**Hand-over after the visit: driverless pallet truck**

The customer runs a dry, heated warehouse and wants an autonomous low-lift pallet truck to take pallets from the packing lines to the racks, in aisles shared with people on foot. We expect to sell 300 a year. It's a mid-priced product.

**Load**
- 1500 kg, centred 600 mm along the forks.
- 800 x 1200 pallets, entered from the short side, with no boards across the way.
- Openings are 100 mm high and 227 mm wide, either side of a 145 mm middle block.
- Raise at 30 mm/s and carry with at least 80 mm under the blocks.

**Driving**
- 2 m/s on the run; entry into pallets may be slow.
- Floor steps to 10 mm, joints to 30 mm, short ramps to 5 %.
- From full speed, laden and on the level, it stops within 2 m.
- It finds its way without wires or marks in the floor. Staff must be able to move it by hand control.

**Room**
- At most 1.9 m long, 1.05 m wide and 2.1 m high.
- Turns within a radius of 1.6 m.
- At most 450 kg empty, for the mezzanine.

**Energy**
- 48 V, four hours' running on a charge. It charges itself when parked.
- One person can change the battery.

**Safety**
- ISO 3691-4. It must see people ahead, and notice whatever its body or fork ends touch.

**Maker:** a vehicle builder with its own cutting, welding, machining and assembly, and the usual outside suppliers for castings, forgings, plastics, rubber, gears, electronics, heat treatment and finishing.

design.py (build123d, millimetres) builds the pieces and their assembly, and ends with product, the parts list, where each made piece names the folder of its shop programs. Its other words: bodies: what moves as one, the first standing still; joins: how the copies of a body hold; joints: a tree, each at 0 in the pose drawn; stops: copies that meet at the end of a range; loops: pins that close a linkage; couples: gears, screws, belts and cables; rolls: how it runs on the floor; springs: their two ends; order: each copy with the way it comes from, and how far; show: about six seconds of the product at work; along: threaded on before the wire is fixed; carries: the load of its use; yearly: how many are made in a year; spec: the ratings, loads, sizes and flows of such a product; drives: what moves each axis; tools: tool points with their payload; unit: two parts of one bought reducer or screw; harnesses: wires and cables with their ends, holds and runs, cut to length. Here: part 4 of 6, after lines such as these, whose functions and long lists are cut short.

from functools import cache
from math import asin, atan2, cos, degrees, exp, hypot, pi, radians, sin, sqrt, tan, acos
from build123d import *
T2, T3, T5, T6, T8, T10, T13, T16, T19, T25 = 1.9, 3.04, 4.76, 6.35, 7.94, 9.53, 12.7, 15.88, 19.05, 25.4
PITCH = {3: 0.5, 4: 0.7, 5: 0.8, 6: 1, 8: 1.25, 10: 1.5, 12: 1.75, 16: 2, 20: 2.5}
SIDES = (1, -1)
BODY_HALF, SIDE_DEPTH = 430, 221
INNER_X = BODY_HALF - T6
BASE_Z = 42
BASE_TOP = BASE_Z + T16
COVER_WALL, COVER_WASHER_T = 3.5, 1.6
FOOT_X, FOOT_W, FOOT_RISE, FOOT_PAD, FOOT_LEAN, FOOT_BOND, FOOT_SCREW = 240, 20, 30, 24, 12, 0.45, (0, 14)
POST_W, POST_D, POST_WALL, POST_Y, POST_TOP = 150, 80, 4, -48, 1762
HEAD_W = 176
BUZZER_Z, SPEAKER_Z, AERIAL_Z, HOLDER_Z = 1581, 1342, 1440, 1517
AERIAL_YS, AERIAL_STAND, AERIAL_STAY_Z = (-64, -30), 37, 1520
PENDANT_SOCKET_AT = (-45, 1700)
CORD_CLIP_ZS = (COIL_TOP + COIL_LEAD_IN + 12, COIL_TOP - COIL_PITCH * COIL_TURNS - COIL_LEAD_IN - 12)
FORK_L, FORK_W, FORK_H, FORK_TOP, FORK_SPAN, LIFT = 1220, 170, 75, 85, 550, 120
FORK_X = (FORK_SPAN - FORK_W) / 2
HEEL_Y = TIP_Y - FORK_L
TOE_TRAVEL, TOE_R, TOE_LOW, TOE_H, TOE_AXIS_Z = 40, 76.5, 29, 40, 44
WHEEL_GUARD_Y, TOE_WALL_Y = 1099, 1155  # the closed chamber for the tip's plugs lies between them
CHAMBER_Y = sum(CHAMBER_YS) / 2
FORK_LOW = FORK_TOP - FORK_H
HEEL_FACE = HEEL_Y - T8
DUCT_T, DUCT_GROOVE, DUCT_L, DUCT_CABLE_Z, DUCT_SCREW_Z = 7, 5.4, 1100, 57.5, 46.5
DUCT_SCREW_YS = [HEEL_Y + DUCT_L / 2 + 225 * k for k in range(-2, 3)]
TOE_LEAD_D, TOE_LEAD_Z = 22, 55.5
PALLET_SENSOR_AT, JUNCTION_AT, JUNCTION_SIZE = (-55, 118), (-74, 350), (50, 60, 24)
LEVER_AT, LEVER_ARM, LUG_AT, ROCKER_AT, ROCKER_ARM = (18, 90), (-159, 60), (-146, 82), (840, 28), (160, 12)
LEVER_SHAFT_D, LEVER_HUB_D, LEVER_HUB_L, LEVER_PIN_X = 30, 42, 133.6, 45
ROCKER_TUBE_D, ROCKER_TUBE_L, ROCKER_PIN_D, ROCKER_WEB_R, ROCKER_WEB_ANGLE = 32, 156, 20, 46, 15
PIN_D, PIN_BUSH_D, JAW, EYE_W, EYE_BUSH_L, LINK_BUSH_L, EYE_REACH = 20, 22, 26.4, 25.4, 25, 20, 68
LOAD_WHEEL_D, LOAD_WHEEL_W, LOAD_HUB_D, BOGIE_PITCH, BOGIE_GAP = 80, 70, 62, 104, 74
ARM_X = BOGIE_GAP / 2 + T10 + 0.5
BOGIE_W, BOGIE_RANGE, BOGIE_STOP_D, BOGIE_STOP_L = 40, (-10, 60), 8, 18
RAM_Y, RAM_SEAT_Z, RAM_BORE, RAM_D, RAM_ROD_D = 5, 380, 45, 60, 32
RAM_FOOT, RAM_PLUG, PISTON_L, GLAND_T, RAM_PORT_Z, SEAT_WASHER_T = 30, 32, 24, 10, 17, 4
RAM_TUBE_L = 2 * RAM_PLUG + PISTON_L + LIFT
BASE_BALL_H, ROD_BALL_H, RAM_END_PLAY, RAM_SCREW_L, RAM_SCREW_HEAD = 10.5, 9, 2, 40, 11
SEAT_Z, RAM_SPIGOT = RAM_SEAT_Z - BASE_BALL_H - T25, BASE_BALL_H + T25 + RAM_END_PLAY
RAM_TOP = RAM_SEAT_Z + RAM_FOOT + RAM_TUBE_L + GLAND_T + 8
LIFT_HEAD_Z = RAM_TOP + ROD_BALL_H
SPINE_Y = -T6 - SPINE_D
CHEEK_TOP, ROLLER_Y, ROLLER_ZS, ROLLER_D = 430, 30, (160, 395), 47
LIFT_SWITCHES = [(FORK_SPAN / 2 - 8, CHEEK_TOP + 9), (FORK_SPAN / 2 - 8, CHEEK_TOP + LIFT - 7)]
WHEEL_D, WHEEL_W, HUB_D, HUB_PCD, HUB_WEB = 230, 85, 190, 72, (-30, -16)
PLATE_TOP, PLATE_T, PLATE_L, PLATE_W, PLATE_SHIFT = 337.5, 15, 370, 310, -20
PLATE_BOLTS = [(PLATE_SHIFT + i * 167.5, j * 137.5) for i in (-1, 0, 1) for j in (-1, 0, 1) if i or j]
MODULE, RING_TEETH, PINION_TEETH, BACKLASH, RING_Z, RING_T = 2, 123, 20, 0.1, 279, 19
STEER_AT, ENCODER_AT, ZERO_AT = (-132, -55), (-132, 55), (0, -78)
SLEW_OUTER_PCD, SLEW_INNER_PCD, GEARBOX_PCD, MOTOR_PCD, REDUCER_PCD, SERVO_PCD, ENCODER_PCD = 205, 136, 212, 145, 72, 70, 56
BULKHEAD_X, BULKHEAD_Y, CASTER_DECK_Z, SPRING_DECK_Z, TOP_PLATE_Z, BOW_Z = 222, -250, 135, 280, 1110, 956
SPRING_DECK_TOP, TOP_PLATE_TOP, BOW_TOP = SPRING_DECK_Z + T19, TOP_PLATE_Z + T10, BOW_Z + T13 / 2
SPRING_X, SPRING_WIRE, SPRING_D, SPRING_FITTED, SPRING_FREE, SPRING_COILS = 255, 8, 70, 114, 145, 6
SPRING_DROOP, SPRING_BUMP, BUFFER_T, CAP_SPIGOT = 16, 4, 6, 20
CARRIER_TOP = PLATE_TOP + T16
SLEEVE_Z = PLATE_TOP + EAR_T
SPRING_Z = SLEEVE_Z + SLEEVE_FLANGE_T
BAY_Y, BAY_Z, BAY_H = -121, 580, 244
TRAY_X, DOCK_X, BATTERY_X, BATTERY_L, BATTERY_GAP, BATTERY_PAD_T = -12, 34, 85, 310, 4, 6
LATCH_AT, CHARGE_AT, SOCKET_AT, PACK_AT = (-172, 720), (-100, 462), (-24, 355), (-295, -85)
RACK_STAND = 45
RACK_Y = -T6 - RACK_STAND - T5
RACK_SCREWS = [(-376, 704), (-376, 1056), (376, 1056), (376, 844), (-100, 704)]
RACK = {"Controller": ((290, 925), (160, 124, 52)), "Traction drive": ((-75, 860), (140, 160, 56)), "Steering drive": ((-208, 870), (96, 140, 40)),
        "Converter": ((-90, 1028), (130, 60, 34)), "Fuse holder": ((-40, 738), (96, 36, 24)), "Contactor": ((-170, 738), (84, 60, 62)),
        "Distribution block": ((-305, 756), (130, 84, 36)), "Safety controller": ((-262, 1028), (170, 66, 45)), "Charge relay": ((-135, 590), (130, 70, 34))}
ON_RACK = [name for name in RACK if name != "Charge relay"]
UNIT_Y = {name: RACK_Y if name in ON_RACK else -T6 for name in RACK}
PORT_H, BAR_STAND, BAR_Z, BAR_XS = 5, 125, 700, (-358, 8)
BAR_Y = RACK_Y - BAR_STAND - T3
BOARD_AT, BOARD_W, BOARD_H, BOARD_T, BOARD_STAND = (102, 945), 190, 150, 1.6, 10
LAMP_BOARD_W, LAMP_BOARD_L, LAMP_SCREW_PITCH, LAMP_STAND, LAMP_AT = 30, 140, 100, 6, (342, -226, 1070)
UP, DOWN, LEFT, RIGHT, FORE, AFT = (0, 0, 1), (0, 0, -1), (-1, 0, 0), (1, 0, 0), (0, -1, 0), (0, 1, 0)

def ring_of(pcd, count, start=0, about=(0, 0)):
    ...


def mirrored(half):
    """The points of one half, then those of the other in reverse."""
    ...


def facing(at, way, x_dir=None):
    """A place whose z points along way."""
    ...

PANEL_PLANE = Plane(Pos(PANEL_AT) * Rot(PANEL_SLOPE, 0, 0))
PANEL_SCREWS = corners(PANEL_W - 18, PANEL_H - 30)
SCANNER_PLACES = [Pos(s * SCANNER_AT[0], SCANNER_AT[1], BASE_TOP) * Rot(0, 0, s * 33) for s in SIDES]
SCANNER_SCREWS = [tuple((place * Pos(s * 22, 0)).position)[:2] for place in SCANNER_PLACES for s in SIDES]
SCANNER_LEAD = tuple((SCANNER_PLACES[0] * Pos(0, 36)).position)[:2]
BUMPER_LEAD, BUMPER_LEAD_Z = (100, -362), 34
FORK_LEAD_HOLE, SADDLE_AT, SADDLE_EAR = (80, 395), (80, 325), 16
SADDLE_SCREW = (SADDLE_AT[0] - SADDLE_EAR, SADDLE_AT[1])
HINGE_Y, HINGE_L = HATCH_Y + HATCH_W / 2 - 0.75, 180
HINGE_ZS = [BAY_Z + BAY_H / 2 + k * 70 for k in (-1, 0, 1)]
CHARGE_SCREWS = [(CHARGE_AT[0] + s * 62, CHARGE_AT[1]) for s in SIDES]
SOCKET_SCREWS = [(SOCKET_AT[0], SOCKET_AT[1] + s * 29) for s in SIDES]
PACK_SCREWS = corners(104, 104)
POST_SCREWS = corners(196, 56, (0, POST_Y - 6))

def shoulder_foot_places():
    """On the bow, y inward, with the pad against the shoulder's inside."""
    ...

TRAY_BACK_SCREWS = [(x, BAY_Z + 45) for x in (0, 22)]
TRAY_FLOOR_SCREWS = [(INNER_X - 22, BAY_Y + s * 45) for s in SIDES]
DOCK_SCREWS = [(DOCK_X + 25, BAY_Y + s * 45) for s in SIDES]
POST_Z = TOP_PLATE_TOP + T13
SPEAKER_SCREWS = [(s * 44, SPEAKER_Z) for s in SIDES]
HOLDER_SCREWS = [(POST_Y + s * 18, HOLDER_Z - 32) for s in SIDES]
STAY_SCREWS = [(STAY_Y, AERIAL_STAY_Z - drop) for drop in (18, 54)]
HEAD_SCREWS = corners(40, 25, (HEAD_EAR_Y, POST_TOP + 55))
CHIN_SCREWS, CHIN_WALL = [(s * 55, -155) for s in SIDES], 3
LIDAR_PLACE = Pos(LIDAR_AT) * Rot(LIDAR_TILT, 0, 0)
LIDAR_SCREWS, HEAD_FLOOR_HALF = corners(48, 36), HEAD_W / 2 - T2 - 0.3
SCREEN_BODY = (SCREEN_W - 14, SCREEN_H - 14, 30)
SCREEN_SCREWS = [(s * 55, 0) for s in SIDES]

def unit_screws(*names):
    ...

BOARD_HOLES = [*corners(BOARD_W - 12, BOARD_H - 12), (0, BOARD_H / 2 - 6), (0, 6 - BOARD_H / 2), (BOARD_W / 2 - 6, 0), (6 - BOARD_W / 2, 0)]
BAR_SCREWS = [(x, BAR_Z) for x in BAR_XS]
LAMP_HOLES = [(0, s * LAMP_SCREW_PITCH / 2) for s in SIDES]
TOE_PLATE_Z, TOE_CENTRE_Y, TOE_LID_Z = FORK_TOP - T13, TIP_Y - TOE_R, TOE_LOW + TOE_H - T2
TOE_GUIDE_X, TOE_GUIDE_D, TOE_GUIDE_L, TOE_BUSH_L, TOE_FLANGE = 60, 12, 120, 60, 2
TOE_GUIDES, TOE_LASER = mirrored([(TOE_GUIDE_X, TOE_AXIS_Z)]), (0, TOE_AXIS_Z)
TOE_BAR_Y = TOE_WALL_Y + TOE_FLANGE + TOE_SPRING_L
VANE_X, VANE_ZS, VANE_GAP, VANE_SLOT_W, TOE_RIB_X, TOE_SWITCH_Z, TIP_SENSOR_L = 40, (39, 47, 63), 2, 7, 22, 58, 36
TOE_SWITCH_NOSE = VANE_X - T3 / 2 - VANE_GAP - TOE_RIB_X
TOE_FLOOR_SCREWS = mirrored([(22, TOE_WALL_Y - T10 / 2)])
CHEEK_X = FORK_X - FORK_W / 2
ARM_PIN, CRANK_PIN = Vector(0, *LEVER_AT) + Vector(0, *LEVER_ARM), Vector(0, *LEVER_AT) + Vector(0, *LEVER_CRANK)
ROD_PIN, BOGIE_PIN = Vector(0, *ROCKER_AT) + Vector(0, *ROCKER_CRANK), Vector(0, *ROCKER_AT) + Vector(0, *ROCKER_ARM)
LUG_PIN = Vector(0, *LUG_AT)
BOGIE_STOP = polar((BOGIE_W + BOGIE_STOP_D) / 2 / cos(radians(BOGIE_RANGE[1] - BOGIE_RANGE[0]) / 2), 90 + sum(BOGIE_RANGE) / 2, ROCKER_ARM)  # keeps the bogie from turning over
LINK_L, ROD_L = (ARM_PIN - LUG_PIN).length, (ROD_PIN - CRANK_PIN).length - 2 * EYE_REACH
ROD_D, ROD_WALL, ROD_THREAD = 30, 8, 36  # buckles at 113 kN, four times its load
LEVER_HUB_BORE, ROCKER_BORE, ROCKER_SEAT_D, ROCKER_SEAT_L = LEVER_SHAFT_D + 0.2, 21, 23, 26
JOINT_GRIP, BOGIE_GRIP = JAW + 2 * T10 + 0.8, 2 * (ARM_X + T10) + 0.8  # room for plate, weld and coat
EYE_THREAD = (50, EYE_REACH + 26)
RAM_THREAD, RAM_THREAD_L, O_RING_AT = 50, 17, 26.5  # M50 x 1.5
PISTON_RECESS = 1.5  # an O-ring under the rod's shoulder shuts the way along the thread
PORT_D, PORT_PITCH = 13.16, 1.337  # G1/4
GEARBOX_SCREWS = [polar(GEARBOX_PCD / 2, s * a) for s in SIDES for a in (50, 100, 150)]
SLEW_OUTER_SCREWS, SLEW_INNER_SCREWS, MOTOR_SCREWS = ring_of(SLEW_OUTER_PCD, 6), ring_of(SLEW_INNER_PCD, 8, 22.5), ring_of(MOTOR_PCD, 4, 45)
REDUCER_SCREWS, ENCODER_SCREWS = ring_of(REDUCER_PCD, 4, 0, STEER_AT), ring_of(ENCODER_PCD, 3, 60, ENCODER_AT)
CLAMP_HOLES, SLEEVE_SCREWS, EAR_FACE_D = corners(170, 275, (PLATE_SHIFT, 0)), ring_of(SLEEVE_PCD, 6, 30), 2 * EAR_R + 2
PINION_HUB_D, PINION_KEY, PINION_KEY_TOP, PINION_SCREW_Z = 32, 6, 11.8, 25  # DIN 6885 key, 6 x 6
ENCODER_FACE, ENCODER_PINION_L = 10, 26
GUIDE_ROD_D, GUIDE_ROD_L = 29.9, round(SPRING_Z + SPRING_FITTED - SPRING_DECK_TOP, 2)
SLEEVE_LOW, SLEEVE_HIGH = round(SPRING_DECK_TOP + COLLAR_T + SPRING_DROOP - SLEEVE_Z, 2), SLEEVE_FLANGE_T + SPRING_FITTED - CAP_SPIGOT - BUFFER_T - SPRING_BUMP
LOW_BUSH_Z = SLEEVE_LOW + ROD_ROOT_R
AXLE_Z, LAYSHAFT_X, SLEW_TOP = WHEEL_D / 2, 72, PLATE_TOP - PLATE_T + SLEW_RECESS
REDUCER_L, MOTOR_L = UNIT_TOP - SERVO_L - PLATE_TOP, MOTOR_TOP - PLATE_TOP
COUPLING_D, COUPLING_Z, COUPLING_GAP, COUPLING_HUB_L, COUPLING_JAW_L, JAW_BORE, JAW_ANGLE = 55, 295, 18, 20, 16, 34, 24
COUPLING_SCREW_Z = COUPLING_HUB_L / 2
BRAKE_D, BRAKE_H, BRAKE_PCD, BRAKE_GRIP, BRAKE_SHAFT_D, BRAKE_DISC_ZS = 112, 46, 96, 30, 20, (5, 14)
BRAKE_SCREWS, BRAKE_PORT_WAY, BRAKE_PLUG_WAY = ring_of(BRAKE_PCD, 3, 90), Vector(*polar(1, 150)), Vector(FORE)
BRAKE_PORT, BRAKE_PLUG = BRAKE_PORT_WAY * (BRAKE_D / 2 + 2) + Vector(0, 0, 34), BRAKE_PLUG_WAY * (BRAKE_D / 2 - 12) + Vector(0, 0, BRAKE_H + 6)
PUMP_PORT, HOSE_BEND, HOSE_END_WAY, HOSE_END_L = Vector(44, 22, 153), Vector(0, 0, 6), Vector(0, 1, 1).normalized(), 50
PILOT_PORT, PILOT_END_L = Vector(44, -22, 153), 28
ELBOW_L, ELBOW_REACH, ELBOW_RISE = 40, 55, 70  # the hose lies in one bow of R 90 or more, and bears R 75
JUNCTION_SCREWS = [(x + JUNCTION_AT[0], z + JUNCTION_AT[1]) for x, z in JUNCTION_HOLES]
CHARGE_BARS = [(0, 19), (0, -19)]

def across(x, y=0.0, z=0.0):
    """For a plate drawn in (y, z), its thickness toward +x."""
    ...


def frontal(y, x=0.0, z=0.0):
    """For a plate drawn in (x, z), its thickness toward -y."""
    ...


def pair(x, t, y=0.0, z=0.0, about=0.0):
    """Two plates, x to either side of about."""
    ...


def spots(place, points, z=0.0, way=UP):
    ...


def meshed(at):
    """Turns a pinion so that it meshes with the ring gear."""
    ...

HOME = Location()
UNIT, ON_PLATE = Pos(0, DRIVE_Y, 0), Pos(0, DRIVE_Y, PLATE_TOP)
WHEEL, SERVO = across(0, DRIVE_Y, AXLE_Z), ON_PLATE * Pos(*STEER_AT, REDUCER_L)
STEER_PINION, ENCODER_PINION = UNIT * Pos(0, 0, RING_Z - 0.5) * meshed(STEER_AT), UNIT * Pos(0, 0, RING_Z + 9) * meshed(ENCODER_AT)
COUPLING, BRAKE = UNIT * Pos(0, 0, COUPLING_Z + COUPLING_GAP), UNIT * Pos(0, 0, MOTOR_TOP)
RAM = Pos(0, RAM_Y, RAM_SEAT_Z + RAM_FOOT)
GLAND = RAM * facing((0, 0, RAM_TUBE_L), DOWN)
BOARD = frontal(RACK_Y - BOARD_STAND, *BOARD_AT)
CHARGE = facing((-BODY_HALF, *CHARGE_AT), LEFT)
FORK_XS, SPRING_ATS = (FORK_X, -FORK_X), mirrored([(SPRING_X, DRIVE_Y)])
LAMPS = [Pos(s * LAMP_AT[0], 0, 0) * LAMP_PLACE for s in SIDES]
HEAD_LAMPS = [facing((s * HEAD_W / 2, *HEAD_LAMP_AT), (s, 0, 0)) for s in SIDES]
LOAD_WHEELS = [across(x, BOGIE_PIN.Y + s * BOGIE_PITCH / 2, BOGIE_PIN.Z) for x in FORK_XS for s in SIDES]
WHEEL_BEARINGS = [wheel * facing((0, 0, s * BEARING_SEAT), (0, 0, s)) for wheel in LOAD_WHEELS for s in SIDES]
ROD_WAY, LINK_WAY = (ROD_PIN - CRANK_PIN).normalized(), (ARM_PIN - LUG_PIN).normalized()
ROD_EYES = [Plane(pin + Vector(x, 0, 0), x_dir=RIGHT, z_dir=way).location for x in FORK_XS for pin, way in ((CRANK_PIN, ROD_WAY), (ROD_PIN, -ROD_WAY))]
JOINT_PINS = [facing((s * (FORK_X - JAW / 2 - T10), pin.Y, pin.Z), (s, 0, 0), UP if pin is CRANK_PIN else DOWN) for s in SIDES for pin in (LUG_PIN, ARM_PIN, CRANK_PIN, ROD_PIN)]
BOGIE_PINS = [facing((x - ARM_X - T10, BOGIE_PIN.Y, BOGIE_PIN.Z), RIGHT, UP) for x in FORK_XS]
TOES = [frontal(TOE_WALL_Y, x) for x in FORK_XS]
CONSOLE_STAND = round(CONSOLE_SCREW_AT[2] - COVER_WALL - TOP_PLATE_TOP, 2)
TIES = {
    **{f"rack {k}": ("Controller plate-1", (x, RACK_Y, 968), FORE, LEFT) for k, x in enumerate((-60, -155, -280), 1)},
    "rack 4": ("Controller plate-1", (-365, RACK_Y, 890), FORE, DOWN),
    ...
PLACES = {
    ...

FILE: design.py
    "Lamp standoff": [spot for place in LAMPS for spot in spots(place, LAMP_HOLES, -LAMP_STAND)],
    "Lamp board": LAMPS,
    "Lamp screw": [spot for place in LAMPS for spot in spots(place, LAMP_HOLES, BOARD_T)],
    # Post and head
    "Post": [Pos(0, POST_Y, 0)],
    "Post foot": [Pos(0, 0, TOP_PLATE_TOP)],
    "Post screw": spots(HOME, POST_SCREWS, POST_Z),
    "Head floor": [HOME],
    "Head hood": [HOME],
    "Head cheek": pair(HEAD_W / 2 - T2, T2),
    "Head screw": [facing((s * HEAD_W / 2, y, z), (s, 0, 0)) for s in SIDES for y, z in HEAD_SCREWS],
    "Clinch nut": [*spots(PANEL_PLANE.location, PANEL_SCREWS, -COVER_WALL - T3, DOWN), *[facing((s * (HEAD_FLOOR_HALF - T3), y, z), (-s, 0, 0)) for s in SIDES for y, z in HEAD_SCREWS],
                   *[place * Pos(*FOOT_SCREW, T2) for place in shoulder_foot_places()]],
    "Chin": [HOME],
    "Chin screw": spots(HOME, CHIN_SCREWS, POST_TOP + T3),
    "Lidar base": [LIDAR_PLACE],
    "Lidar dome": [LIDAR_PLACE],
    "Lidar screw": spots(LIDAR_PLACE, LIDAR_SCREWS, -T2, DOWN),
    "Head lamp": HEAD_LAMPS,
    "Lamp nut": [place * facing((0, 0, -T2), DOWN) for place in HEAD_LAMPS],
    "Buzzer": [frontal(POST_Y - POST_D / 2, 0, BUZZER_Z)],
    "Speaker": [facing((0, POST_Y - POST_D / 2 + POST_WALL, SPEAKER_Z), AFT)],
    "Speaker screw": spots(frontal(POST_Y - POST_D / 2), SPEAKER_SCREWS),
    "Aerial": [across(POST_W / 2, y, AERIAL_Z) for y in AERIAL_YS],
    "Aerial stay": [HOME],
    "Stay screw": spots(across(POST_W / 2 + T2), STAY_SCREWS),
    "Pendant holder": [HOME],
    "Holder screw": [facing((-POST_W / 2 - T3, y, z), LEFT) for y, z in HOLDER_SCREWS],
    "Hand control": [Pos(-POST_W / 2 - 56, POST_Y, HOLDER_Z)],
    "Pendant socket": [facing((PENDANT_SOCKET_AT[0], POST_Y + POST_D / 2, PENDANT_SOCKET_AT[1]), AFT)],
    "Cord clip": [facing((PENDANT_SOCKET_AT[0], POST_Y + POST_D / 2, z), AFT) for z in CORD_CLIP_ZS],
    # Drive unit
    "Drive plate": [UNIT * Pos(0, 0, PLATE_TOP - PLATE_T)],
    "Drive carrier": [ON_PLATE],
    "Carrier screw": spots(UNIT, PLATE_BOLTS, CARRIER_TOP),
    "Slewing outer ring": [UNIT],
    "Slewing inner ring": [UNIT],
    "Slewing screw": spots(ON_PLATE, SLEW_OUTER_SCREWS),
    "Ring gear": [UNIT * Pos(0, 0, RING_Z)],
    "Ring screw": spots(UNIT, SLEW_INNER_SCREWS, RING_Z + 9, DOWN),
    "Gearbox case": [UNIT],
    "Gearbox input": [UNIT],
    "Gearbox layshaft": [UNIT * Pos(LAYSHAFT_X, 0, 0)],
    "Gearbox output": [WHEEL],
    "Gearbox screw": spots(UNIT, GEARBOX_SCREWS, RING_Z - 20, DOWN),
    "Wheel hub": [WHEEL],
    "Drive tyre": [WHEEL],
    "Hub screw": spots(WHEEL, ring_of(HUB_PCD, 6), HUB_WEB[0], DOWN),
    "Traction motor": [ON_PLATE],
    "Traction rotor": [ON_PLATE],
    "Motor screw": spots(ON_PLATE, MOTOR_SCREWS, 12),
    "Coupling hub": [COUPLING],
    "Coupling spider": [UNIT * Pos(0, 0, COUPLING_Z)],
    "Coupling screw": [COUPLING * facing((-21, 0, COUPLING_SCREW_Z), LEFT)],
    "Brake body": [BRAKE],
    "Brake disc": [BRAKE],
    "Brake screw": spots(BRAKE, BRAKE_SCREWS, BRAKE_GRIP),
    "Reducer case": [ON_PLATE * Pos(*STEER_AT)],
    "Reducer output": [ON_PLATE * meshed(STEER_AT)],
    "Reducer input": [ON_PLATE * Pos(*STEER_AT)],
    "Reducer screw": spots(ON_PLATE, REDUCER_SCREWS, 8),
    "Steering motor": [SERVO],
    "Steering rotor": [SERVO],
    "Servo screw": spots(SERVO, ring_of(SERVO_PCD, 4, 45), 7),
    "Steering pinion": [STEER_PINION],
    "Steering encoder": [ON_PLATE * Pos(*ENCODER_AT)],
    "Encoder shaft": [ON_PLATE * Pos(*ENCODER_AT)],
    "Encoder screw": spots(ON_PLATE, ENCODER_SCREWS, 4),
    "Encoder pinion": [ENCODER_PINION],
    "Pinion screw": [STEER_PINION * facing((-14.99, 0, PINION_SCREW_Z), LEFT)],
    "Encoder set screw": [ENCODER_PINION * facing((-14.99, 0, ENCODER_FACE + 8), LEFT)],
    "Zero switch": [ON_PLATE * Pos(*ZERO_AT)],
    "Guide rod": spots(HOME, SPRING_ATS, SPRING_DECK_TOP),
    "Guide sleeve": spots(HOME, SPRING_ATS, SLEEVE_Z),
    "Sleeve screw": [spot for at in SPRING_ATS for spot in spots(Pos(*at), SLEEVE_SCREWS, PLATE_TOP, DOWN)],
    "Guide bush": spots(HOME, SPRING_ATS, SLEEVE_Z + LOW_BUSH_Z) + spots(HOME, SPRING_ATS, SLEEVE_Z + SLEEVE_HIGH, DOWN),
    "Suspension spring": spots(HOME, SPRING_ATS, SPRING_Z),
    "Spring cap": spots(HOME, SPRING_ATS, SPRING_Z + SPRING_FITTED),
    "Buffer ring": spots(HOME, SPRING_ATS, SPRING_Z + SPRING_FITTED - CAP_SPIGOT - BUFFER_T),
    "Guide nut": spots(HOME, SPRING_ATS, SPRING_DECK_Z, DOWN) + spots(HOME, SPRING_ATS, SPRING_Z + SPRING_FITTED + 10),
    # Fork frame
    "Right fork": [Pos(FORK_X, 0, 0)],
    "Left fork": [Pos(-FORK_X, 0, 0)],
    "Heel plate": [frontal(HEEL_Y)],
    "Outer cheek": pair(FORK_SPAN / 2 - T16, T16),
    "Inner cheek": pair(CHEEK_X, T16),
    "Lift head": [Pos(0, 0, LIFT_HEAD_Z)],
    "Heel rib": [Pos(0, 0, FORK_LOW + 5)],
    "Guide roller": [facing((s * FORK_SPAN / 2, ROLLER_Y, z), (s, 0, 0)) for s in SIDES for z in ROLLER_ZS],
    "Roller nut": [facing((s * (FORK_SPAN / 2 - T16), ROLLER_Y, z), (-s, 0, 0)) for s in SIDES for z in ROLLER_ZS],
    "Wiring panel": [Pos(s * CHEEK_X, HEEL_Y + DUCT_L / 2, 0) * Rot(0, 0, 90 + s * 90) for s in SIDES],
    "Wiring screw": [facing((s * (CHEEK_X - DUCT_T), y, DUCT_SCREW_Z), (-s, 0, 0)) for s in SIDES for y in DUCT_SCREW_YS],
    "Toe plate": [Pos(x, 0, TOE_PLATE_Z) for x in FORK_XS],
    "Toe wall": [facing((s * FORK_X, TOE_WALL_Y - T10 / 2, 0), (0, -s, 0), (s, 0, 0)) for s in SIDES],

    "Wheel guard": [facing((s * FORK_X, WHEEL_GUARD_Y + T6 / 2, 0), (0, -s, 0), (s, 0, 0)) for s in SIDES],
    "Toe rib": pair(FORK_X + TOE_RIB_X, T6),
    "Toe floor": [Pos(x, 0, TOE_LOW - T3) for x in FORK_XS],
    "Toe screw": [spot for x in FORK_XS for spot in spots(Pos(x, 0), TOE_FLOOR_SCREWS, TOE_LOW - T3, DOWN)],
    "Lead bushing": [facing((s * (CHEEK_X + T6), CHAMBER_Y, TOE_LEAD_Z), (-s, 0, 0)) for s in SIDES],
    "Toe bumper": [Pos(x, TOE_CENTRE_Y, TOE_LOW + TOE_H / 2) for x in FORK_XS],
    "Toe lid": [Pos(x, TOE_CENTRE_Y, TOE_LID_Z) for x in FORK_XS],
    "Toe bar": [frontal(TOE_BAR_Y + T10, x) for x in FORK_XS],
    "Toe vane": [across(s * (FORK_X + VANE_X)) for s in SIDES],
    "Toe bush": [spot for toe in TOES for spot in spots(toe, TOE_GUIDES, -TOE_FLANGE)],
    "Toe guide": [spot for toe in TOES for spot in spots(toe, TOE_GUIDES, TOE_BUSH_L - TOE_FLANGE)],
    "Toe spring": [spot for toe in TOES for spot in spots(toe, TOE_GUIDES, -TOE_FLANGE, DOWN)],
    "Tip laser": [spot for toe in TOES for spot in spots(toe, [TOE_LASER], way=DOWN)],
    "Tip switch": [facing((s * (FORK_X + TOE_RIB_X), CHAMBER_Y, TOE_SWITCH_Z), (-s, 0, 0)) for s in SIDES],
    "Pallet sensor": [frontal(HEEL_FACE, *PALLET_SENSOR_AT)],
    "Fork junction": [frontal(HEEL_FACE, *JUNCTION_AT)],
    "Junction screw": spots(frontal(HEEL_FACE), JUNCTION_SCREWS, 3),
    # Lift linkage and load wheels
    "Lever shaft": [across(0, *LEVER_AT)],
    "Lever bush": [facing((x + s * (FORK_W / 2 - T16), *LEVER_AT), (s, 0, 0)) for x in FORK_XS for s in SIDES],
    "Lever hub": [facing((s * (FORK_X - LEVER_HUB_L / 2), *LEVER_AT), (s, 0, 0)) for s in SIDES],
    "Lever plate": [place for x in FORK_XS for place in pair(JAW / 2, T10, *LEVER_AT, x)],
    "Lever pin": [Pos(s * (FORK_X - LEVER_PIN_X), LEVER_AT[0], LEVER_AT[1] - 20) for s in SIDES],
    "Lift link": [Plane(LUG_PIN + Vector(x - T25 / 2, 0, 0), x_dir=LINK_WAY, z_dir=RIGHT).location for x in FORK_XS],
    "Link bush": [across(x - LINK_BUSH_L / 2, pin.Y, pin.Z) for x in FORK_XS for pin in (LUG_PIN, ARM_PIN)],
    "Push rod": [eye * Pos(0, 0, EYE_REACH) for eye in ROD_EYES[::2]],
    "Rod eye": ROD_EYES,
    "Eye bush": [eye * across(-EYE_BUSH_L / 2) for eye in ROD_EYES],
    "Rod nut": [eye * Pos(0, 0, EYE_REACH - 8) for eye in ROD_EYES],
    "Joint pin": JOINT_PINS,
    "Pin clip": [pin * Pos(0, 0, JOINT_GRIP) for pin in JOINT_PINS] + [pin * Pos(0, 0, BOGIE_GRIP) for pin in BOGIE_PINS],
    "Rocker tube": [across(x - ROCKER_TUBE_L / 2, *ROCKER_AT) for x in FORK_XS],
    "Rocker arm": [place for x in FORK_XS for place in pair(ARM_X, T10, *ROCKER_AT, x)],
    "Rocker ear": [place for x in FORK_XS for place in pair(JAW / 2, T10, *ROCKER_AT, x)],
    "Rocker web": [Pos(x, *ROCKER_AT) * Rot(ROCKER_WEB_ANGLE, 0, 0) * Pos(0, 0, -T10 / 2) for x in FORK_XS],
    "Rocker bush": [place for x in FORK_XS for place in pair(ROCKER_TUBE_L / 2 - ROCKER_SEAT_L, 25, *ROCKER_AT, x)],
    "Rocker pin": [facing((s * CHEEK_X, *ROCKER_AT), (s, 0, 0)) for s in SIDES],
    "Bogie plate": [facing((x + s * BOGIE_GAP / 2, BOGIE_PIN.Y, BOGIE_PIN.Z), (s, 0, 0)) for x in FORK_XS for s in SIDES],
    "Bogie bush": [place for x in FORK_XS for place in pair(BOGIE_GAP / 2 + 0.75, 8, BOGIE_PIN.Y, BOGIE_PIN.Z, x)],
    "Bogie pin": BOGIE_PINS,
    "Bogie stop": [Pos(0, *ROCKER_AT) * facing((x + s * (ARM_X + T10 - BOGIE_STOP_L), *BOGIE_STOP), (s, 0, 0)) for x in FORK_XS for s in SIDES],
    "Load axle": LOAD_WHEELS,
    "Axle screw": [wheel * facing((0, 0, s * (BOGIE_GAP / 2 + T10)), (0, 0, s)) for wheel in LOAD_WHEELS for s in SIDES],
    "Load hub": LOAD_WHEELS,
    "Load tyre": LOAD_WHEELS,
    "Bearing inner ring": WHEEL_BEARINGS,
    "Bearing outer ring": WHEEL_BEARINGS,
    "Wheel shim": [wheel * facing((0, 0, s * LOAD_WHEEL_W / 2), (0, 0, s)) for wheel in LOAD_WHEELS for s in SIDES],
    # Hydraulics
    "Cylinder base": [RAM],
    "Cylinder tube": [RAM],
    "Cylinder gland": [GLAND],
    "Cylinder O-ring": [place * Pos(0, 0, O_RING_AT) for place in (RAM, GLAND)],
    "Piston": [RAM * Pos(0, 0, RAM_PLUG)],
    "Piston seal": [RAM * Pos(0, 0, RAM_PLUG + 5.2)],
    "Piston O-ring": [RAM * Pos(0, 0, RAM_PLUG + PISTON_L - PISTON_RECESS / 2)],
    "Piston rod": [RAM * Pos(0, 0, RAM_PLUG + PISTON_L)],
    "Rod wiper": [GLAND * Pos(0, 0, -GLAND_T)],
    "Base ball seat": [Pos(0, RAM_Y, SEAT_Z + T25)],
    "Seat washer": [facing((0, RAM_Y, RAM_SEAT_Z - RAM_SPIGOT), DOWN)],
    "Seat screw": [facing((0, RAM_Y, RAM_SEAT_Z - RAM_SPIGOT - SEAT_WASHER_T), DOWN)],
    "Rod ball seat": [facing((0, RAM_Y, LIFT_HEAD_Z), DOWN)],
    "Ram screw": [Pos(0, RAM_Y, RAM_TOP + RAM_SCREW_L)],
    "Port elbow": [frontal(RAM_Y - RAM_D / 2 + 2, 0, RAM_SEAT_Z + RAM_PORT_Z) * Rot(0, 0, -ELBOW_RISE)],
    "Power pack": [Pos(*PACK_AT, SPRING_DECK_TOP)],
    "Hose end": [Pos(*PACK_AT, SPRING_DECK_TOP) * facing(PUMP_PORT, RIGHT)],
    "Pilot end": [Pos(*PACK_AT, SPRING_DECK_TOP) * facing(PILOT_PORT, RIGHT), BRAKE * facing(BRAKE_PORT, BRAKE_PORT_WAY)],
    "Pack screw": spots(Pos(*PACK_AT, SPRING_DECK_TOP), PACK_SCREWS, 10),
    # Electrics
    "Controller plate": [frontal(RACK_Y + T5)],
    "Plate standoff": spots(frontal(-T6), RACK_SCREWS),
    "Plate screw": spots(frontal(RACK_Y), RACK_SCREWS),
    **{name: [frontal(UNIT_Y[name], *at)] for name, (at, _) in RACK.items()},
    "Unit screw": spots(frontal(RACK_Y), unit_screws(*ON_RACK), 5),
    "Relay screw": spots(frontal(-T6), unit_screws("Charge relay"), 5),
    "Bar standoff": spots(frontal(RACK_Y), BAR_SCREWS),
    "Bar nut": spots(frontal(RACK_Y), BAR_SCREWS, -T5, DOWN),
    "Cable bar": [frontal(BAR_Y + T3)],
    "Bar screw": spots(frontal(BAR_Y), BAR_SCREWS),
    "Interface board": [BOARD],
    "Board standoff": spots(BOARD, BOARD_HOLES, -BOARD_STAND),
    "Board screw": spots(BOARD, BOARD_HOLES, BOARD_T),
    "Floor scanner": SCANNER_PLACES,
    "Scanner optics": SCANNER_PLACES,
    "Scanner screw": spots(HOME, SCANNER_SCREWS, BASE_Z, DOWN),
    "Deck grommet": spots(HOME, mirrored([SCANNER_LEAD]), CASTER_DECK_Z + T13, DOWN),
    "Base grommet": spots(HOME, [BUMPER_LEAD], BASE_TOP, DOWN),
    "Lift switch": spots(frontal(-T6), LIFT_SWITCHES),
    "Wall grommet": [frontal(0, *FORK_LEAD_HOLE)],
    "Tie mount": [facing(*tie[1:]) for tie in TIES.values()],
    "Tie saddle": [facing((SADDLE_AT[0], 0, SADDLE_AT[1]), AFT, DOWN)],
    "Saddle screw": [facing((SADDLE_SCREW[0], 2, SADDLE_SCREW[1]), AFT)],
    "Battery tray": [HOME],
    "Tray back screw": spots(frontal(SPINE_Y - T3), TRAY_BACK_SCREWS),
    "Tray floor screw": spots(HOME, TRAY_FLOOR_SCREWS, BAY_Z - 0.12),
    "Battery dock": [Pos(0, 0, BAY_Z)],
    "Dock screw": spots(HOME, DOCK_SCREWS, BAY_Z - T3, DOWN),
    "Battery": [Pos(BATTERY_X, BAY_Y, BAY_Z)],
    "Hatch": [across(INNER_X)],
    "Battery pad": [facing((INNER_X, BAY_Y, BAY_Z + 120), LEFT)],
    "Wall leaf": [across(BODY_HALF, HINGE_Y, HINGE_ZS[1])],
    "Hatch leaf": [across(BODY_HALF, HINGE_Y, HINGE_ZS[1])],
    "Hinge screw": [across(BODY_HALF + 1.5, HINGE_Y + s * 13, z) for s in SIDES for z in HINGE_ZS],
    "Latch housing": [across(BODY_HALF, *LATCH_AT)],
    "Latch spindle": [across(BODY_HALF, *LATCH_AT)],
    "Latch tongue": [across(BODY_HALF, *LATCH_AT)],
    "Tongue screw": [facing((BODY_HALF - 19, *LATCH_AT), LEFT)],
    "Latch nut": [facing((INNER_X, *LATCH_AT), LEFT)],
    "Charge block": [CHARGE],
    "Charge bar": spots(CHARGE, CHARGE_BARS),
    "Charge screw": [facing((-BODY_HALF - 10, y, z), LEFT) for y, z in CHARGE_SCREWS],
    "Charge socket": [across(BODY_HALF, *SOCKET_AT)],
    "Socket screw": spots(across(BODY_HALF + 4), SOCKET_SCREWS),
}


# ---------------------------------------------------------------- Pieces

BLACK, GREY, SILVER = "#2c2d2f paint", "#8d9193 paint", "#a7abae paint"


def made(material, finish, *names):
    return {name: {"folder": name.lower().replace(" ", "_"), "material": material, "finish": finish} for name in names}


def thread(male, d, start, end, pitch=None):
    return {"male": male, "d": d, "pitch": pitch or PITCH[d], "from": list(start), "to": list(end)}


def axial(male, d, z0, z1, pitch=None, points=((0, 0),)):
    return [thread(male, d, (x, y, z0), (x, y, z1), pitch) for x, y in points]


def unit(name, finish, grams, threads=(), material=None):
    return {"bought": name, "finish": finish, "grams": grams, **({"threads": list(threads)} if threads else {}), **({"material": material} if material else {})}


def standoff(d, length, stud, grams):
    return unit(f"hexagon spacer, male-female, M{d} x {length:.0f}", "zinc steel", grams, axial(True, d, 0, -stud) + axial(False, d, length, max(length - 2.5 * d, 0.8)), "steel")


def bush(size, grams, kind="PTFE-lined wrapped"):
    """These run dry: swinging, PTFE-lined ones bear 60 MPa, and those with woven PTFE 150."""
    return unit(f"steel-backed {kind} bush {size}, ISO 3547", "steel", grams, material="steel")


PANEL_THREAD = axial(True, 22, 0, -16, 1)
RING_NUT = unit("ring nut M22 x 1", "black plastic", 3, axial(False, 22, 0, 5, 1))
GEARBOX, REDUCER, SLEWING = "helical-bevel wheel gearbox 16:1, 1120 kg wheel load, 400 N m braking, jaw input", "planetary reducer 35:1, 60 mm, with long bearing nose for 5 kN", "sealed four-point slewing bearing 110 x 228"
TRACTION, STEERING = "servo motor 48 V 1570 W, 5 N m, with encoder and a second shaft end", "servo motor 48 V 400 W, 1.27 N m, with encoder"
LOAD_BRAKE = "load-sensing spring brake for pallet trucks, released by 24 V 15 W: 10 N m, rising with its hydraulic pilot to 21 N m at 98 bar"
CASTER = "spring-loaded swivel castor 100 x 40, polyurethane, 450 kg, 430 N at its fitted height, 40 N/mm"
DRIVE_WHEEL, LOAD_ROLLER = "drive wheel 230 x 85, cast polyurethane 93 A on a steel hub, 1200 kg", "pallet truck roller 80 x 70, cast polyurethane 93 A on a steel core, 450 kg"
ENCODER, STOP = "absolute multiturn encoder 24 V, CANopen", "emergency stop button 22 mm, two break contacts, 24 V 3 A"
LIDAR, SCANNER, DISPLAY = "3D navigation lidar 24 V 7 W", "safety laser scanner 270 degrees, range 3 m, 24 V 4 W, two safety outputs and a warning output", "touchscreen 7 inch, 24 V 6 W"
HINGE, LATCH, CONTACTS = "continuous hinge 42 x 180", "quarter-turn cam latch 22 mm with friction washer", "charging contact block 60 V 60 A"

# Screws in metal that have no lock nut go in with medium thread-locker; those on plastic covers are drawn to 1.5 N m only.
PIECES = {
    **made("mild steel S235", BLACK, "Right wall", "Left wall", "Skirt", "Slot wall", "Bulkhead", "Caster deck", "Spring deck", "Pump deck",
           "Top plate", "Eye boss", "Cover bow", "Cover tab", "Panel frame", "Tray ledge", "Hatch stop", "Guide foot", "Battery tray", "Hatch", "Post", "Post foot", "Head floor", "Aerial stay",
           "Toe plate", "Toe wall", "Wheel guard", "Toe rib", "Toe floor", "Toe bumper", "Toe lid", "Toe bar", "Toe vane", "Drive carrier"),
    **made("structural steel S355", BLACK, "Right fork", "Left fork"),  # the cold-forming grade S355MC of EN 10149-2
    **made("structural steel S355", BLACK, "Base plate", "Back wall", "Spine", "Cylinder seat", "Link lug", "Guide channel", "Heel plate", "Outer cheek", "Inner cheek",
           "Lift head", "Heel rib", "Lever hub", "Lever plate", "Rocker tube", "Rocker arm", "Rocker ear", "Rocker web", "Stop bracket", "Pendant holder"),
    **made("structural steel S355", "zinc steel", "Lift link", "Push rod", "Bogie plate"),
    **made("structural steel S355", "blackened steel", "Drive plate", "Cylinder tube"),
    **made("steel DC01", "#3b3c3e paint", "Head hood", "Head cheek"),
    **made("steel DC01", "zinc steel", "Screen clamp", "Lamp bracket", "Shoulder foot"),
    **made("steel C45", "blackened steel", "Load axle", "Cylinder base", "Guide sleeve", "Spring cap"),
    **made("hardened shaft steel", "steel", "Lever shaft"),
    **made("alloy steel 42CrMo4", "blackened steel", "Ring gear", "Steering pinion", "Rod eye"),
    **made("alloy steel 42CrMo4", "steel", "Joint pin", "Bogie pin", "Rocker pin"),
    **made("alloy steel 42CrMo4", "chrome", "Piston rod", "Guide rod"),
    **made("cast iron", "cast iron", "Piston", "Cylinder gland"),
    **made("phosphor bronze", "bronze", "Toe bush"),
    **made("spring steel", "blackened steel", "Suspension spring", "Toe spring"),
    **made("aluminium 5052-H32", "aluminium", "Controller plate", "Cable bar"),
    **made("aluminium 5052-H32", "#161617 paint", "Control panel", "Name plate"),
    **made("aluminium 6063-T6", BLACK, "Wiring panel"),
    **made("ABS", GREY, "Front cover", "Right vent", "Left vent"),
    **made("ABS", SILVER, "Right shoulder", "Left shoulder"),
    **made("ABS", "#323335 paint", "Console"),
    **made("PC", "#19f0f0 plastic", "Right lens", "Left lens"),
    **made("ABS", "#1c1c1d plastic", "Chin"),
    **made("acetal (POM)", "white plastic", "Encoder pinion"),
    **made("FR4", "green", "Interface board", "Lamp board"),
    **{name: {"bought": size} for size, names in {
        "ISO4762 M4x10": ["Unit screw", "Relay screw", "Socket screw", "Bracket screw", "Junction screw"], "ISO4762 M4x12": ["Encoder screw"], "ISO4762 M5x16": ["Reducer screw", "Servo screw"],
        "ISO4762 M5x25": ["Scanner screw"], "ISO4762 M6x12": ["Plate screw", "Dock screw", "Bar screw"], "ISO4762 M6x16": ["Charge screw"], "ISO4762 M6x40": ["Brake screw"], "ISO4762 M8x16": ["Caster screw"],
        "ISO4762 M8x25": ["Ring screw", "Motor screw", "Pack screw", "Guide screw", "Post screw", "Sleeve screw"], "ISO4762 M8x35": ["Gearbox screw"], "ISO4762 M10x20": ["Seat screw"],
        "ISO4762 M10x25": ["Hub screw"], "ISO4762 M10x30": ["Slewing screw"], "ISO4762 M12x30": ["Carrier screw"],
        "ISO7380 M3x6": ["Board screw", "Lamp screw"], "ISO7380 M3x8": ["Lidar screw"], "ISO7380 M4x8": ["Hinge screw", "Screen screw", "Holder screw", "Stay screw", "Saddle screw"], "ISO7380 M4x12": ["Speaker screw"],
        "ISO7380 M5x8": ["Head screw", "Tongue screw"], "ISO7380 M5x12": ["Panel screw", "Toe screw"], "ISO7380 M6x12": ["Cover screw", "Console screw"],
        "ISO10642 M4x12": ["Wiring screw", "Rail screw"], "ISO10642 M10x25": ["Axle screw"], "ISO4026 M5x6": ["Pinion screw"], "TAPPING 3.9x13": ["Chin screw"],
        "ISO7040 M20": ["Guide nut"], "ISO7040 M16": ["Roller nut"], "ISO4035 M16": ["Rod nut"], "DIN6799 12": ["Pin clip"], "ORING 41.5x2": ["Cylinder O-ring"],
        "ORING 21x2": ["Piston O-ring"], "CLINCH M5": ["Clinch nut"], "CLINCH M6": ["Bar nut"], "ISO4026 M5x10": ["Encoder set screw", "Coupling screw"],
        "ISO4762 M5x20": ["Shoulder screw"], "ISO7380 M6x10": ["Tray back screw"], "ISO10642 M4x8": ["Tray floor screw"], "BEARING 6204": ["Bearing inner ring", "Bearing outer ring"]}.items() for name in names},
    "Cover washer": {"bought": "ISO7089 M6", "finish": "blackened steel"},
    "Toe guide": unit("shoulder screw ISO 7379, 12 x 120, M10", "blackened steel", 130, axial(True, 10, -TOE_GUIDE_L, -TOE_GUIDE_L - 16), "steel"),
    "Ram screw": unit(f"shoulder screw ISO 7379, 16 x {RAM_SCREW_L}, M12", "blackened steel", 105, axial(True, 12, -RAM_SCREW_L, -RAM_SCREW_L - 18), "steel"),
    "Base ball seat": unit("spherical washer and conical seat DIN 6319 C and D, M20", "blackened steel", 50, material="steel"),
    "Rod ball seat": unit("spherical washer and conical seat DIN 6319 C and D, M16", "blackened steel", 30, material="steel"),
    "Lifting eye": unit("eye bolt DIN 580 M12", "#55575a paint", 180, axial(True, 12, 0, -20.5), "steel"),  # 340 kg each, slung upright from a spreader bar
    "Eye washer": unit("large washer ISO 7093, M12", "blackened steel", 22, material="steel"),
    "Buffer ring": unit("polyurethane buffer washer 48 x 31 x 6, 92 A", "#c9a24a plastic", 8, material="TPU"),
    "Lever pin": unit("spring pin ISO 8752, 8 x 40", "blackened steel", 9, material="spring steel"),
    "Channel nut": unit("square weld nut DIN 928, M8", BLACK, 7, axial(False, 8, 0, 6.5), "steel"),
    "Bogie stop": unit("spring pin ISO 8752, 8 x 18", "blackened steel", 4, material="spring steel"),
    "Wheel shim": unit("shim ring DIN 988, 20 x 28 x 1.8", "steel", 4, material="steel"),
    "Battery pad": unit("self-adhesive foam pad 25 x 25 x 6", "black rubber", 1, material="foam"),
    "Seat washer": unit("hardened heavy washer DIN 6340, M10", "blackened steel", 17, material="steel"),
    "Console standoff": standoff(6, CONSOLE_STAND, 9, 80),
    "Plate standoff": standoff(6, RACK_STAND, 6, 28),
    "Bar standoff": standoff(6, BAR_STAND, 9, 80),
    "Board standoff": standoff(3, BOARD_STAND, 4.5, 2),
    "Lamp standoff": standoff(3, LAMP_STAND, 4.5, 1),
    "Guide bush": bush("30 x 34 x 30", 50),
    "Rocker bush": bush("20 x 23 x 25", 21),
    "Lever bush": bush("30 x 34 x 16", 32, "PTFE-lined flanged"),  # 32 MPa
    "Link bush": bush("20 x 22 x 20", 10),
    "Eye bush": bush("20 x 22 x 25", 13, "woven-PTFE wrapped"),  # 27 kN in each rod at the rated load: 54 MPa
    "Bogie bush": bush("16 x 18 x 8", 4),
    "Piston seal": unit("piston U-cup 45 x 37 x 6", "blue rubber", 4, material="rubber NBR"),
    "Rod wiper": unit("metal-cased press-in rod wiper 32 x 38 x 4", "black rubber", 2, material="rubber NBR"),
    "Guide roller": unit("combined track roller 47 mm with side pad and M16 stud", "steel", 390, axial(True, 16, -T16, -38), "steel"),
    "Slewing outer ring": unit(SLEWING, "blackened steel", 2700, axial(False, 10, SLEW_TOP, PLATE_TOP - PLATE_T - 20, points=SLEW_OUTER_SCREWS), "steel"),
    "Slewing inner ring": unit(SLEWING, "blackened steel", 2300, axial(False, 8, RING_Z + RING_T, RING_Z + RING_T + 18, points=SLEW_INNER_SCREWS), "steel"),
    "Gearbox case": unit(GEARBOX, BLACK, 13500, material="ductile iron"),
    "Gearbox input": unit(GEARBOX, "steel", 600),
    "Gearbox layshaft": unit(GEARBOX, "steel", 1400),
    "Gearbox output": unit(GEARBOX, "steel", 3300, axial(False, 10, HUB_WEB[1], -0.2, points=ring_of(HUB_PCD, 6)), "steel"),
    "Wheel hub": unit(DRIVE_WHEEL, "blackened steel", 6500, material="steel"),
    "Drive tyre": unit(DRIVE_WHEEL, "#d9731f plastic", 1380, material="polyurethane"),
    "Load hub": unit(LOAD_ROLLER, "blackened steel", 840, material="steel"),
    "Load tyre": unit(LOAD_ROLLER, "#e6c25a plastic", 175, material="polyurethane"),
    "Traction motor": unit(TRACTION, BLACK, 5600, axial(False, 6, MOTOR_L, MOTOR_L - 14, points=BRAKE_SCREWS), "aluminium"),
    "Traction rotor": unit(TRACTION, "steel", 2200),
    "Coupling hub": unit("jaw coupling hub, size 24, short, bore 22 with keyway", "steel", 370,
                         [thread(False, 5, (-COUPLING_D / 2, 0, COUPLING_SCREW_Z), (-11, 0, COUPLING_SCREW_Z))], "steel"),
    "Coupling spider": unit("jaw coupling spider, size 24, polyurethane 98 A, 60 N m", "#c8322b plastic", 15, material="TPU"),
    "Brake body": unit(LOAD_BRAKE, "zinc steel", 2400, [thread(False, 10, BRAKE_PORT, BRAKE_PORT - BRAKE_PORT_WAY * 10, 1)], "steel"),
    "Brake disc": unit(LOAD_BRAKE, "steel", 220),
    "Reducer case": unit(REDUCER, "aluminium", 800, axial(False, 5, REDUCER_L, REDUCER_L - 12, points=ring_of(SERVO_PCD, 4, 45)), "aluminium"),
    "Reducer output": unit(REDUCER, "steel", 500),
    "Reducer input": unit(REDUCER, "steel", 120),
    "Steering motor": unit(STEERING, BLACK, 950, material="aluminium"),
    "Steering rotor": unit(STEERING, "steel", 380),
    "Steering encoder": unit(ENCODER, "#27405f paint", 220, material="aluminium"),
    "Encoder shaft": unit(ENCODER, "steel", 50),
    "Zero switch": unit("inductive switch M12, 24 V, range 2 mm", "nickel", 25, axial(True, 12, 0, -16, 1)),
    "Lift switch": unit("inductive switch M12, 24 V, range 4 mm", "nickel", 25, axial(True, 12, 0, -7.5, 1)),
    "Tip switch": unit("inductive safety switch M12, 24 V, range 4 mm, two outputs that are on while it sees metal", "nickel", 25, axial(True, 12, 0, -TOE_SWITCH_NOSE, 1)),
    "Pallet sensor": unit("optical proximity switch M12, 24 V, range 30 mm", "nickel", 25, axial(True, 12, 0, -7.5, 1)),
    "Fork junction": unit("sensor junction box 24 V with spring terminals and M12 trunk socket", "black plastic", 90),
    "Tip laser": unit("laser distance sensor M12, 24 V", "nickel", 30, axial(True, 12, 0, -T10, 1)),
    "Caster plate": unit(CASTER, "zinc steel", 1300, material="steel"),
    "Caster spring": unit(CASTER, "blackened steel", 150, material="spring steel"),
    "Caster plunger": unit(CASTER, "steel", 480, material="steel"),
    "Caster fork": unit(CASTER, "zinc steel", 850, material="steel"),
    "Caster wheel": unit(CASTER, "#3a3a3a plastic", 900),
    "Power pack": unit("hydraulic power pack 48 V 800 W, 2.9 l/min, 130 bar, with tank, motor relay, relief, check and lowering valves", "#6d7278 paint", 8500,
                       [thread(False, PORT_D, PUMP_PORT, PUMP_PORT - Vector(12, 0, 0), PORT_PITCH), thread(False, 10, PILOT_PORT, PILOT_PORT - Vector(10, 0, 0), 1)], "aluminium"),
    "Pilot end": unit("swivel end M10 x 1 for a DN2 hose", "zinc steel", 22, axial(True, 10, 0, -8, 1), "steel"),
    "Hose end": unit("swivel hose end G1/4, 45 degrees", "zinc steel", 70, axial(True, PORT_D, 0, -10, PORT_PITCH), "steel"),
    "Port elbow": unit("swivel elbow G1/4 with hose-burst valve", "zinc steel", 90, axial(True, PORT_D, 0, -10, PORT_PITCH), "steel"),
    "Bumper strip": unit("safety contact edge 35 x 15 with T foot, 24 V, two break circuits", "black rubber", 700, material="rubber EPDM"),
    "Bumper rail": unit("aluminium C rail 33 x 7 for a contact edge, bent and drilled to order", BLACK, 470, material="aluminium"),
    "Floor scanner": unit(SCANNER, "#d5d7d9 paint", 150, axial(False, 5, 0, 12, points=[(22, 0), (-22, 0)]), "aluminium"),
    "Scanner optics": unit(SCANNER, "#0e0e12 plastic", 40),
    "Lidar base": unit(LIDAR, "#22262c paint", 190, axial(False, 3, 0, 8, points=LIDAR_SCREWS), "aluminium"),
    "Lidar dome": unit(LIDAR, "#14304f plastic", 80),
    "Touchscreen": unit(DISPLAY, "#87898b plastic", 520, axial(False, 4, -SCREEN_BODY[2], 9 - SCREEN_BODY[2], points=SCREEN_SCREWS), "aluminium"),
    "Screen glass": unit(DISPLAY, "#2a2b2d plastic", 40),
    "Push button": unit("push button 22 mm, 24 V 2 A", "stainless steel", 35, PANEL_THREAD),
    "Start button": unit("green push button 22 mm, 24 V 2 A", "#58c868 plastic", 30, PANEL_THREAD),
    "Selector": unit("selector switch 22 mm, 24 V 2 A", "black plastic", 35, PANEL_THREAD),
    "Stop switch": unit(STOP, "#e9cf2c plastic", 40, PANEL_THREAD),
    "Stop mushroom": unit(STOP, "#dc2a24 plastic", 10),
    "Head lamp": unit("LED dome lamp 24 V 1 W with M8 connector", "#2fe98b plastic", 40, PANEL_THREAD),
    "Buzzer": unit("panel buzzer 24 V 0.5 W", "#09090a plastic", 20, PANEL_THREAD),
    **{name: RING_NUT for name in ("Panel nut", "Stop nut", "Lamp nut", "Latch nut")},
    "Speaker": unit("boxed loudspeaker 8 ohm 5 W", "black plastic", 220, axial(False, 4, 0, 10, points=[(44, 0), (-44, 0)])),
    "Aerial": unit("Wi-Fi rod aerial with M10 bulkhead", "black plastic", 25, axial(True, 10, 0, -9, 1)),
    "Hand control": unit("hand control pendant 24 V with two-channel enabling switch", "#eda43a plastic", 380),
    "Pendant socket": unit("M12 panel socket, 8 pins, 24 V 2 A, with leads", "nickel", 22, axial(True, 16, 0, -12, 1.5)),
    "Controller": unit("vehicle controller 24 V 20 W with Ethernet switch, Wi-Fi, CAN and audio", "#3d5f8c paint", 1100, material="aluminium"),
    "Safety controller": unit("safety controller 24 V 5 W, PL e, with test pulses, two-channel outputs and CANopen Safety", "#e3c21f plastic", 420),
    "Traction drive": unit("servo drive 48 V 50 A, 120 A peak, with 24 V logic supply, two-channel safe torque off, safe speed and safe brake output", "aluminium", 1400, material="aluminium"),
    "Steering drive": unit("servo drive 48 V 15 A, 40 A peak, with 24 V logic supply and two-channel safe torque off", "aluminium", 600, material="aluminium"),
    "Converter": unit("DC converter 48 V to 24 V, 150 W, fused", "aluminium", 450, material="aluminium"),
    "Fuse holder": unit("fuse holder with 50 A 80 V fuse", "black plastic", 110),
    "Contactor": unit("main contactor 48 V 100 A, coil 24 V, with mirror contact and precharge resistor", "#d8d4c8 plastic", 430),
    "Distribution block": unit("two-pole distribution block 48 V with fuses of 40, 30 and 15 A", "black plastic", 380),
    "Charge relay": unit("charge relay 60 V 50 A, coil 24 V, with mirror contact, 20 A fuse and a second input behind a blocking diode", "black plastic", 320),
    "Battery": unit("lithium iron phosphate battery 48 V 23 Ah with protection, thermistors and CAN", "#2f5c8a paint", 15000),
    "Battery dock": unit("blind-mate battery connector 80 A with 5 A auxiliary fuse", "#55585c plastic", 520, axial(False, 6, 0, 14, points=DOCK_SCREWS)),
    "Charge block": unit(CONTACTS, "#16754a plastic", 330),
    "Charge bar": unit(CONTACTS, "copper", 40),
    "Charge socket": unit("touch-proof charging socket 60 V 30 A with cap, and a pilot contact that the plug opens", "#2a2b2c plastic", 90),
    "Wall leaf": unit(HINGE, BLACK, 60, material="steel"),
    "Hatch leaf": unit(HINGE, BLACK, 50, material="steel"),
    "Latch housing": unit(LATCH, BLACK, 30, PANEL_THREAD, "zinc"),
    "Latch spindle": unit(LATCH, BLACK, 25, axial(False, 5, -18.9, -8), "zinc"),
    "Latch tongue": unit("cranked tongue for a quarter-turn latch", "zinc steel", 20, material="steel"),
    "Tie saddle": unit("screw-on cable tie saddle", "black plastic", 2, material="PA6"),
    "Tie mount": unit("adhesive cable tie mount 20 x 20", "black plastic", 1, material="PA6"),
    "Cord clip": unit("adhesive open spring clip for a 5 mm cord", "black plastic", 1, material="PA6"),
    "Lead bushing": unit("push-in cable bushing 22 x 19 for 6 mm plate", "black plastic", 1, material="PA6"),
    **{f"{where} grommet": unit(f"grommet 20 x 14 for {t} mm plate", "black rubber", 3, material="rubber EPDM") for where, t in (("Wall", 6), ("Deck", 13), ("Base", 16))},
}


def threaded(name, *threads):
    PIECES[name]["threads"] = [t for some in threads for t in some]


threaded("Cylinder tube", axial(False, RAM_THREAD, 0, RAM_THREAD_L, 1.5), axial(False, RAM_THREAD, RAM_TUBE_L, RAM_TUBE_L - RAM_THREAD_L, 1.5))
threaded("Cylinder base", axial(True, RAM_THREAD, 3, 16.2, 1.5))
threaded("Cylinder gland", axial(True, RAM_THREAD, 3, 16.2, 1.5))
threaded("Piston", axial(False, 20, PISTON_L - PISTON_RECESS, 0))
threaded("Piston rod", axial(True, 20, -5, -22))
threaded("Push rod", axial(False, 16, 0, ROD_THREAD), axial(False, 16, ROD_L, ROD_L - ROD_THREAD))
threaded("Guide rod", axial(True, 20, -22, -48), axial(True, 20, GUIDE_ROD_L + 5, GUIDE_ROD_L + 39))
threaded("Rod eye", axial(True, 16, *EYE_THREAD))


# ---------------------------------------------------------------- Bodies, joins and joints

def every(*names):
    """The copies of these pieces."""
    return [copy for name in names for copy in ([f"{name}-{k + 1}" for k in range(len(PLACES[name]))] if name in PLACES else [name])]


def share(k, parts, *names):
    """The k-th of so many equal shares of each piece's copies."""
    return [copy for name in names for copy in every(name)[k * len(PLACES[name]) // parts:(k + 1) * len(PLACES[name]) // parts]]


def joined(how, copies, bases):
    """Joins each copy to its share of the bases."""
    copies, bases = (every(c) if isinstance(c, str) else c for c in (copies, bases))
    return [[copy, bases[k * len(bases) // len(copies)], how] for k, copy in enumerate(copies)]


HANDS = ("right", "left")
TIE = {name: f"Tie mount-{k + 1}" for k, name in enumerate(TIES)}
TIES_ON = lambda *kinds: [copy for name, copy in TIE.items() if name.split()[0] in kinds]

BODIES = {
    "chassis": ["Base plate-1"],
    "carrier": every("Drive plate", "Drive carrier", "Carrier screw", "Slewing outer ring", "Slewing screw", "Traction motor", "Motor screw", "Reducer case", "Reducer screw",
                     "Steering motor", "Servo screw", "Steering encoder", "Encoder screw", "Zero switch", "Guide sleeve", "Sleeve screw", "Guide bush", "Brake body", "Brake screw",
                     "Pilot end-2", *TIES_ON("motor")),
    "steered head": every("Gearbox case", "Slewing inner ring", "Ring gear", "Ring screw", "Gearbox screw"),
    "drive wheel": every("Wheel hub", "Drive tyre", "Hub screw", "Gearbox output"),
    "layshaft": every("Gearbox layshaft"),
    "traction rotor": every("Gearbox input", "Coupling spider", "Coupling hub", "Coupling screw", "Traction rotor", "Brake disc"),
    "steering pinion": every("Steering pinion", "Reducer output", "Pinion screw"),
    "steering rotor": every("Reducer input", "Steering rotor"),
    "encoder pinion": every("Encoder pinion", "Encoder shaft", "Encoder set screw"),
    "forks": every("Heel plate", "Right fork", "Left fork", "Outer cheek", "Inner cheek", "Lift head", "Heel rib", "Guide roller", "Roller nut", "Wiring panel", "Wiring screw", "Toe plate",
                   "Toe wall", "Wheel guard", "Toe rib", "Toe floor", "Toe screw", "Lead bushing", "Toe bush", "Toe spring", "Tip laser", "Tip switch", "Lever bush", "Rocker pin",
                   "Piston", "Piston seal", "Piston O-ring", "Piston rod", "Ram screw", "Rod ball seat", "Pallet sensor", "Fork junction", "Junction screw", *TIES_ON("heel", "toe")),
    "lever": every("Lever shaft", "Lever hub", "Lever plate", "Lever pin", *[f"{piece}-{k}" for piece in ("Joint pin", "Pin clip") for k in (2, 3, 6, 7)]),
    "hatch": every("Hatch", "Battery pad", "Hatch leaf", "Latch housing", "Latch nut", *share(1, 2, "Hinge screw")),
    "latch": every("Latch spindle", "Latch tongue", "Tongue screw"),
    "battery": every("Battery"),
    **{f"load wheel {k + 1}": share(k, 4, "Load hub", "Load tyre", "Bearing outer ring") for k in range(4)},
}
for k, hand in enumerate(HANDS):
    BODIES |= {
        f"{hand} link": share(k, 2, "Lift link", "Link bush"),
        f"{hand} rod": share(k, 2, "Push rod", "Rod eye", "Eye bush", "Rod nut"),
        f"{hand} rocker": share(k, 2, "Rocker tube", "Rocker arm", "Rocker ear", "Rocker web", "Rocker bush", "Bogie pin", "Bogie stop") + [f"Joint pin-{4 * k + 4}", f"Pin clip-{4 * k + 4}", f"Pin clip-{k + 9}"],
        f"{hand} bogie": share(k, 2, "Bogie plate", "Bogie bush", "Load axle", "Axle screw", "Bearing inner ring", "Wheel shim"),
        f"{hand} tip": share(k, 2, "Toe bumper", "Toe lid", "Toe bar", "Toe vane", "Toe guide"),
        f"{hand} caster plunger": share(k, 2, "Caster plunger"),
        f"{hand} caster": share(k, 2, "Caster fork"),
        f"{hand} caster wheel": share(k, 2, "Caster wheel"),
    }

WALLS, DECKS, FORKS = every("Right wall", "Left wall"), every("Spring deck", "Pump deck"), every("Right fork", "Left fork")
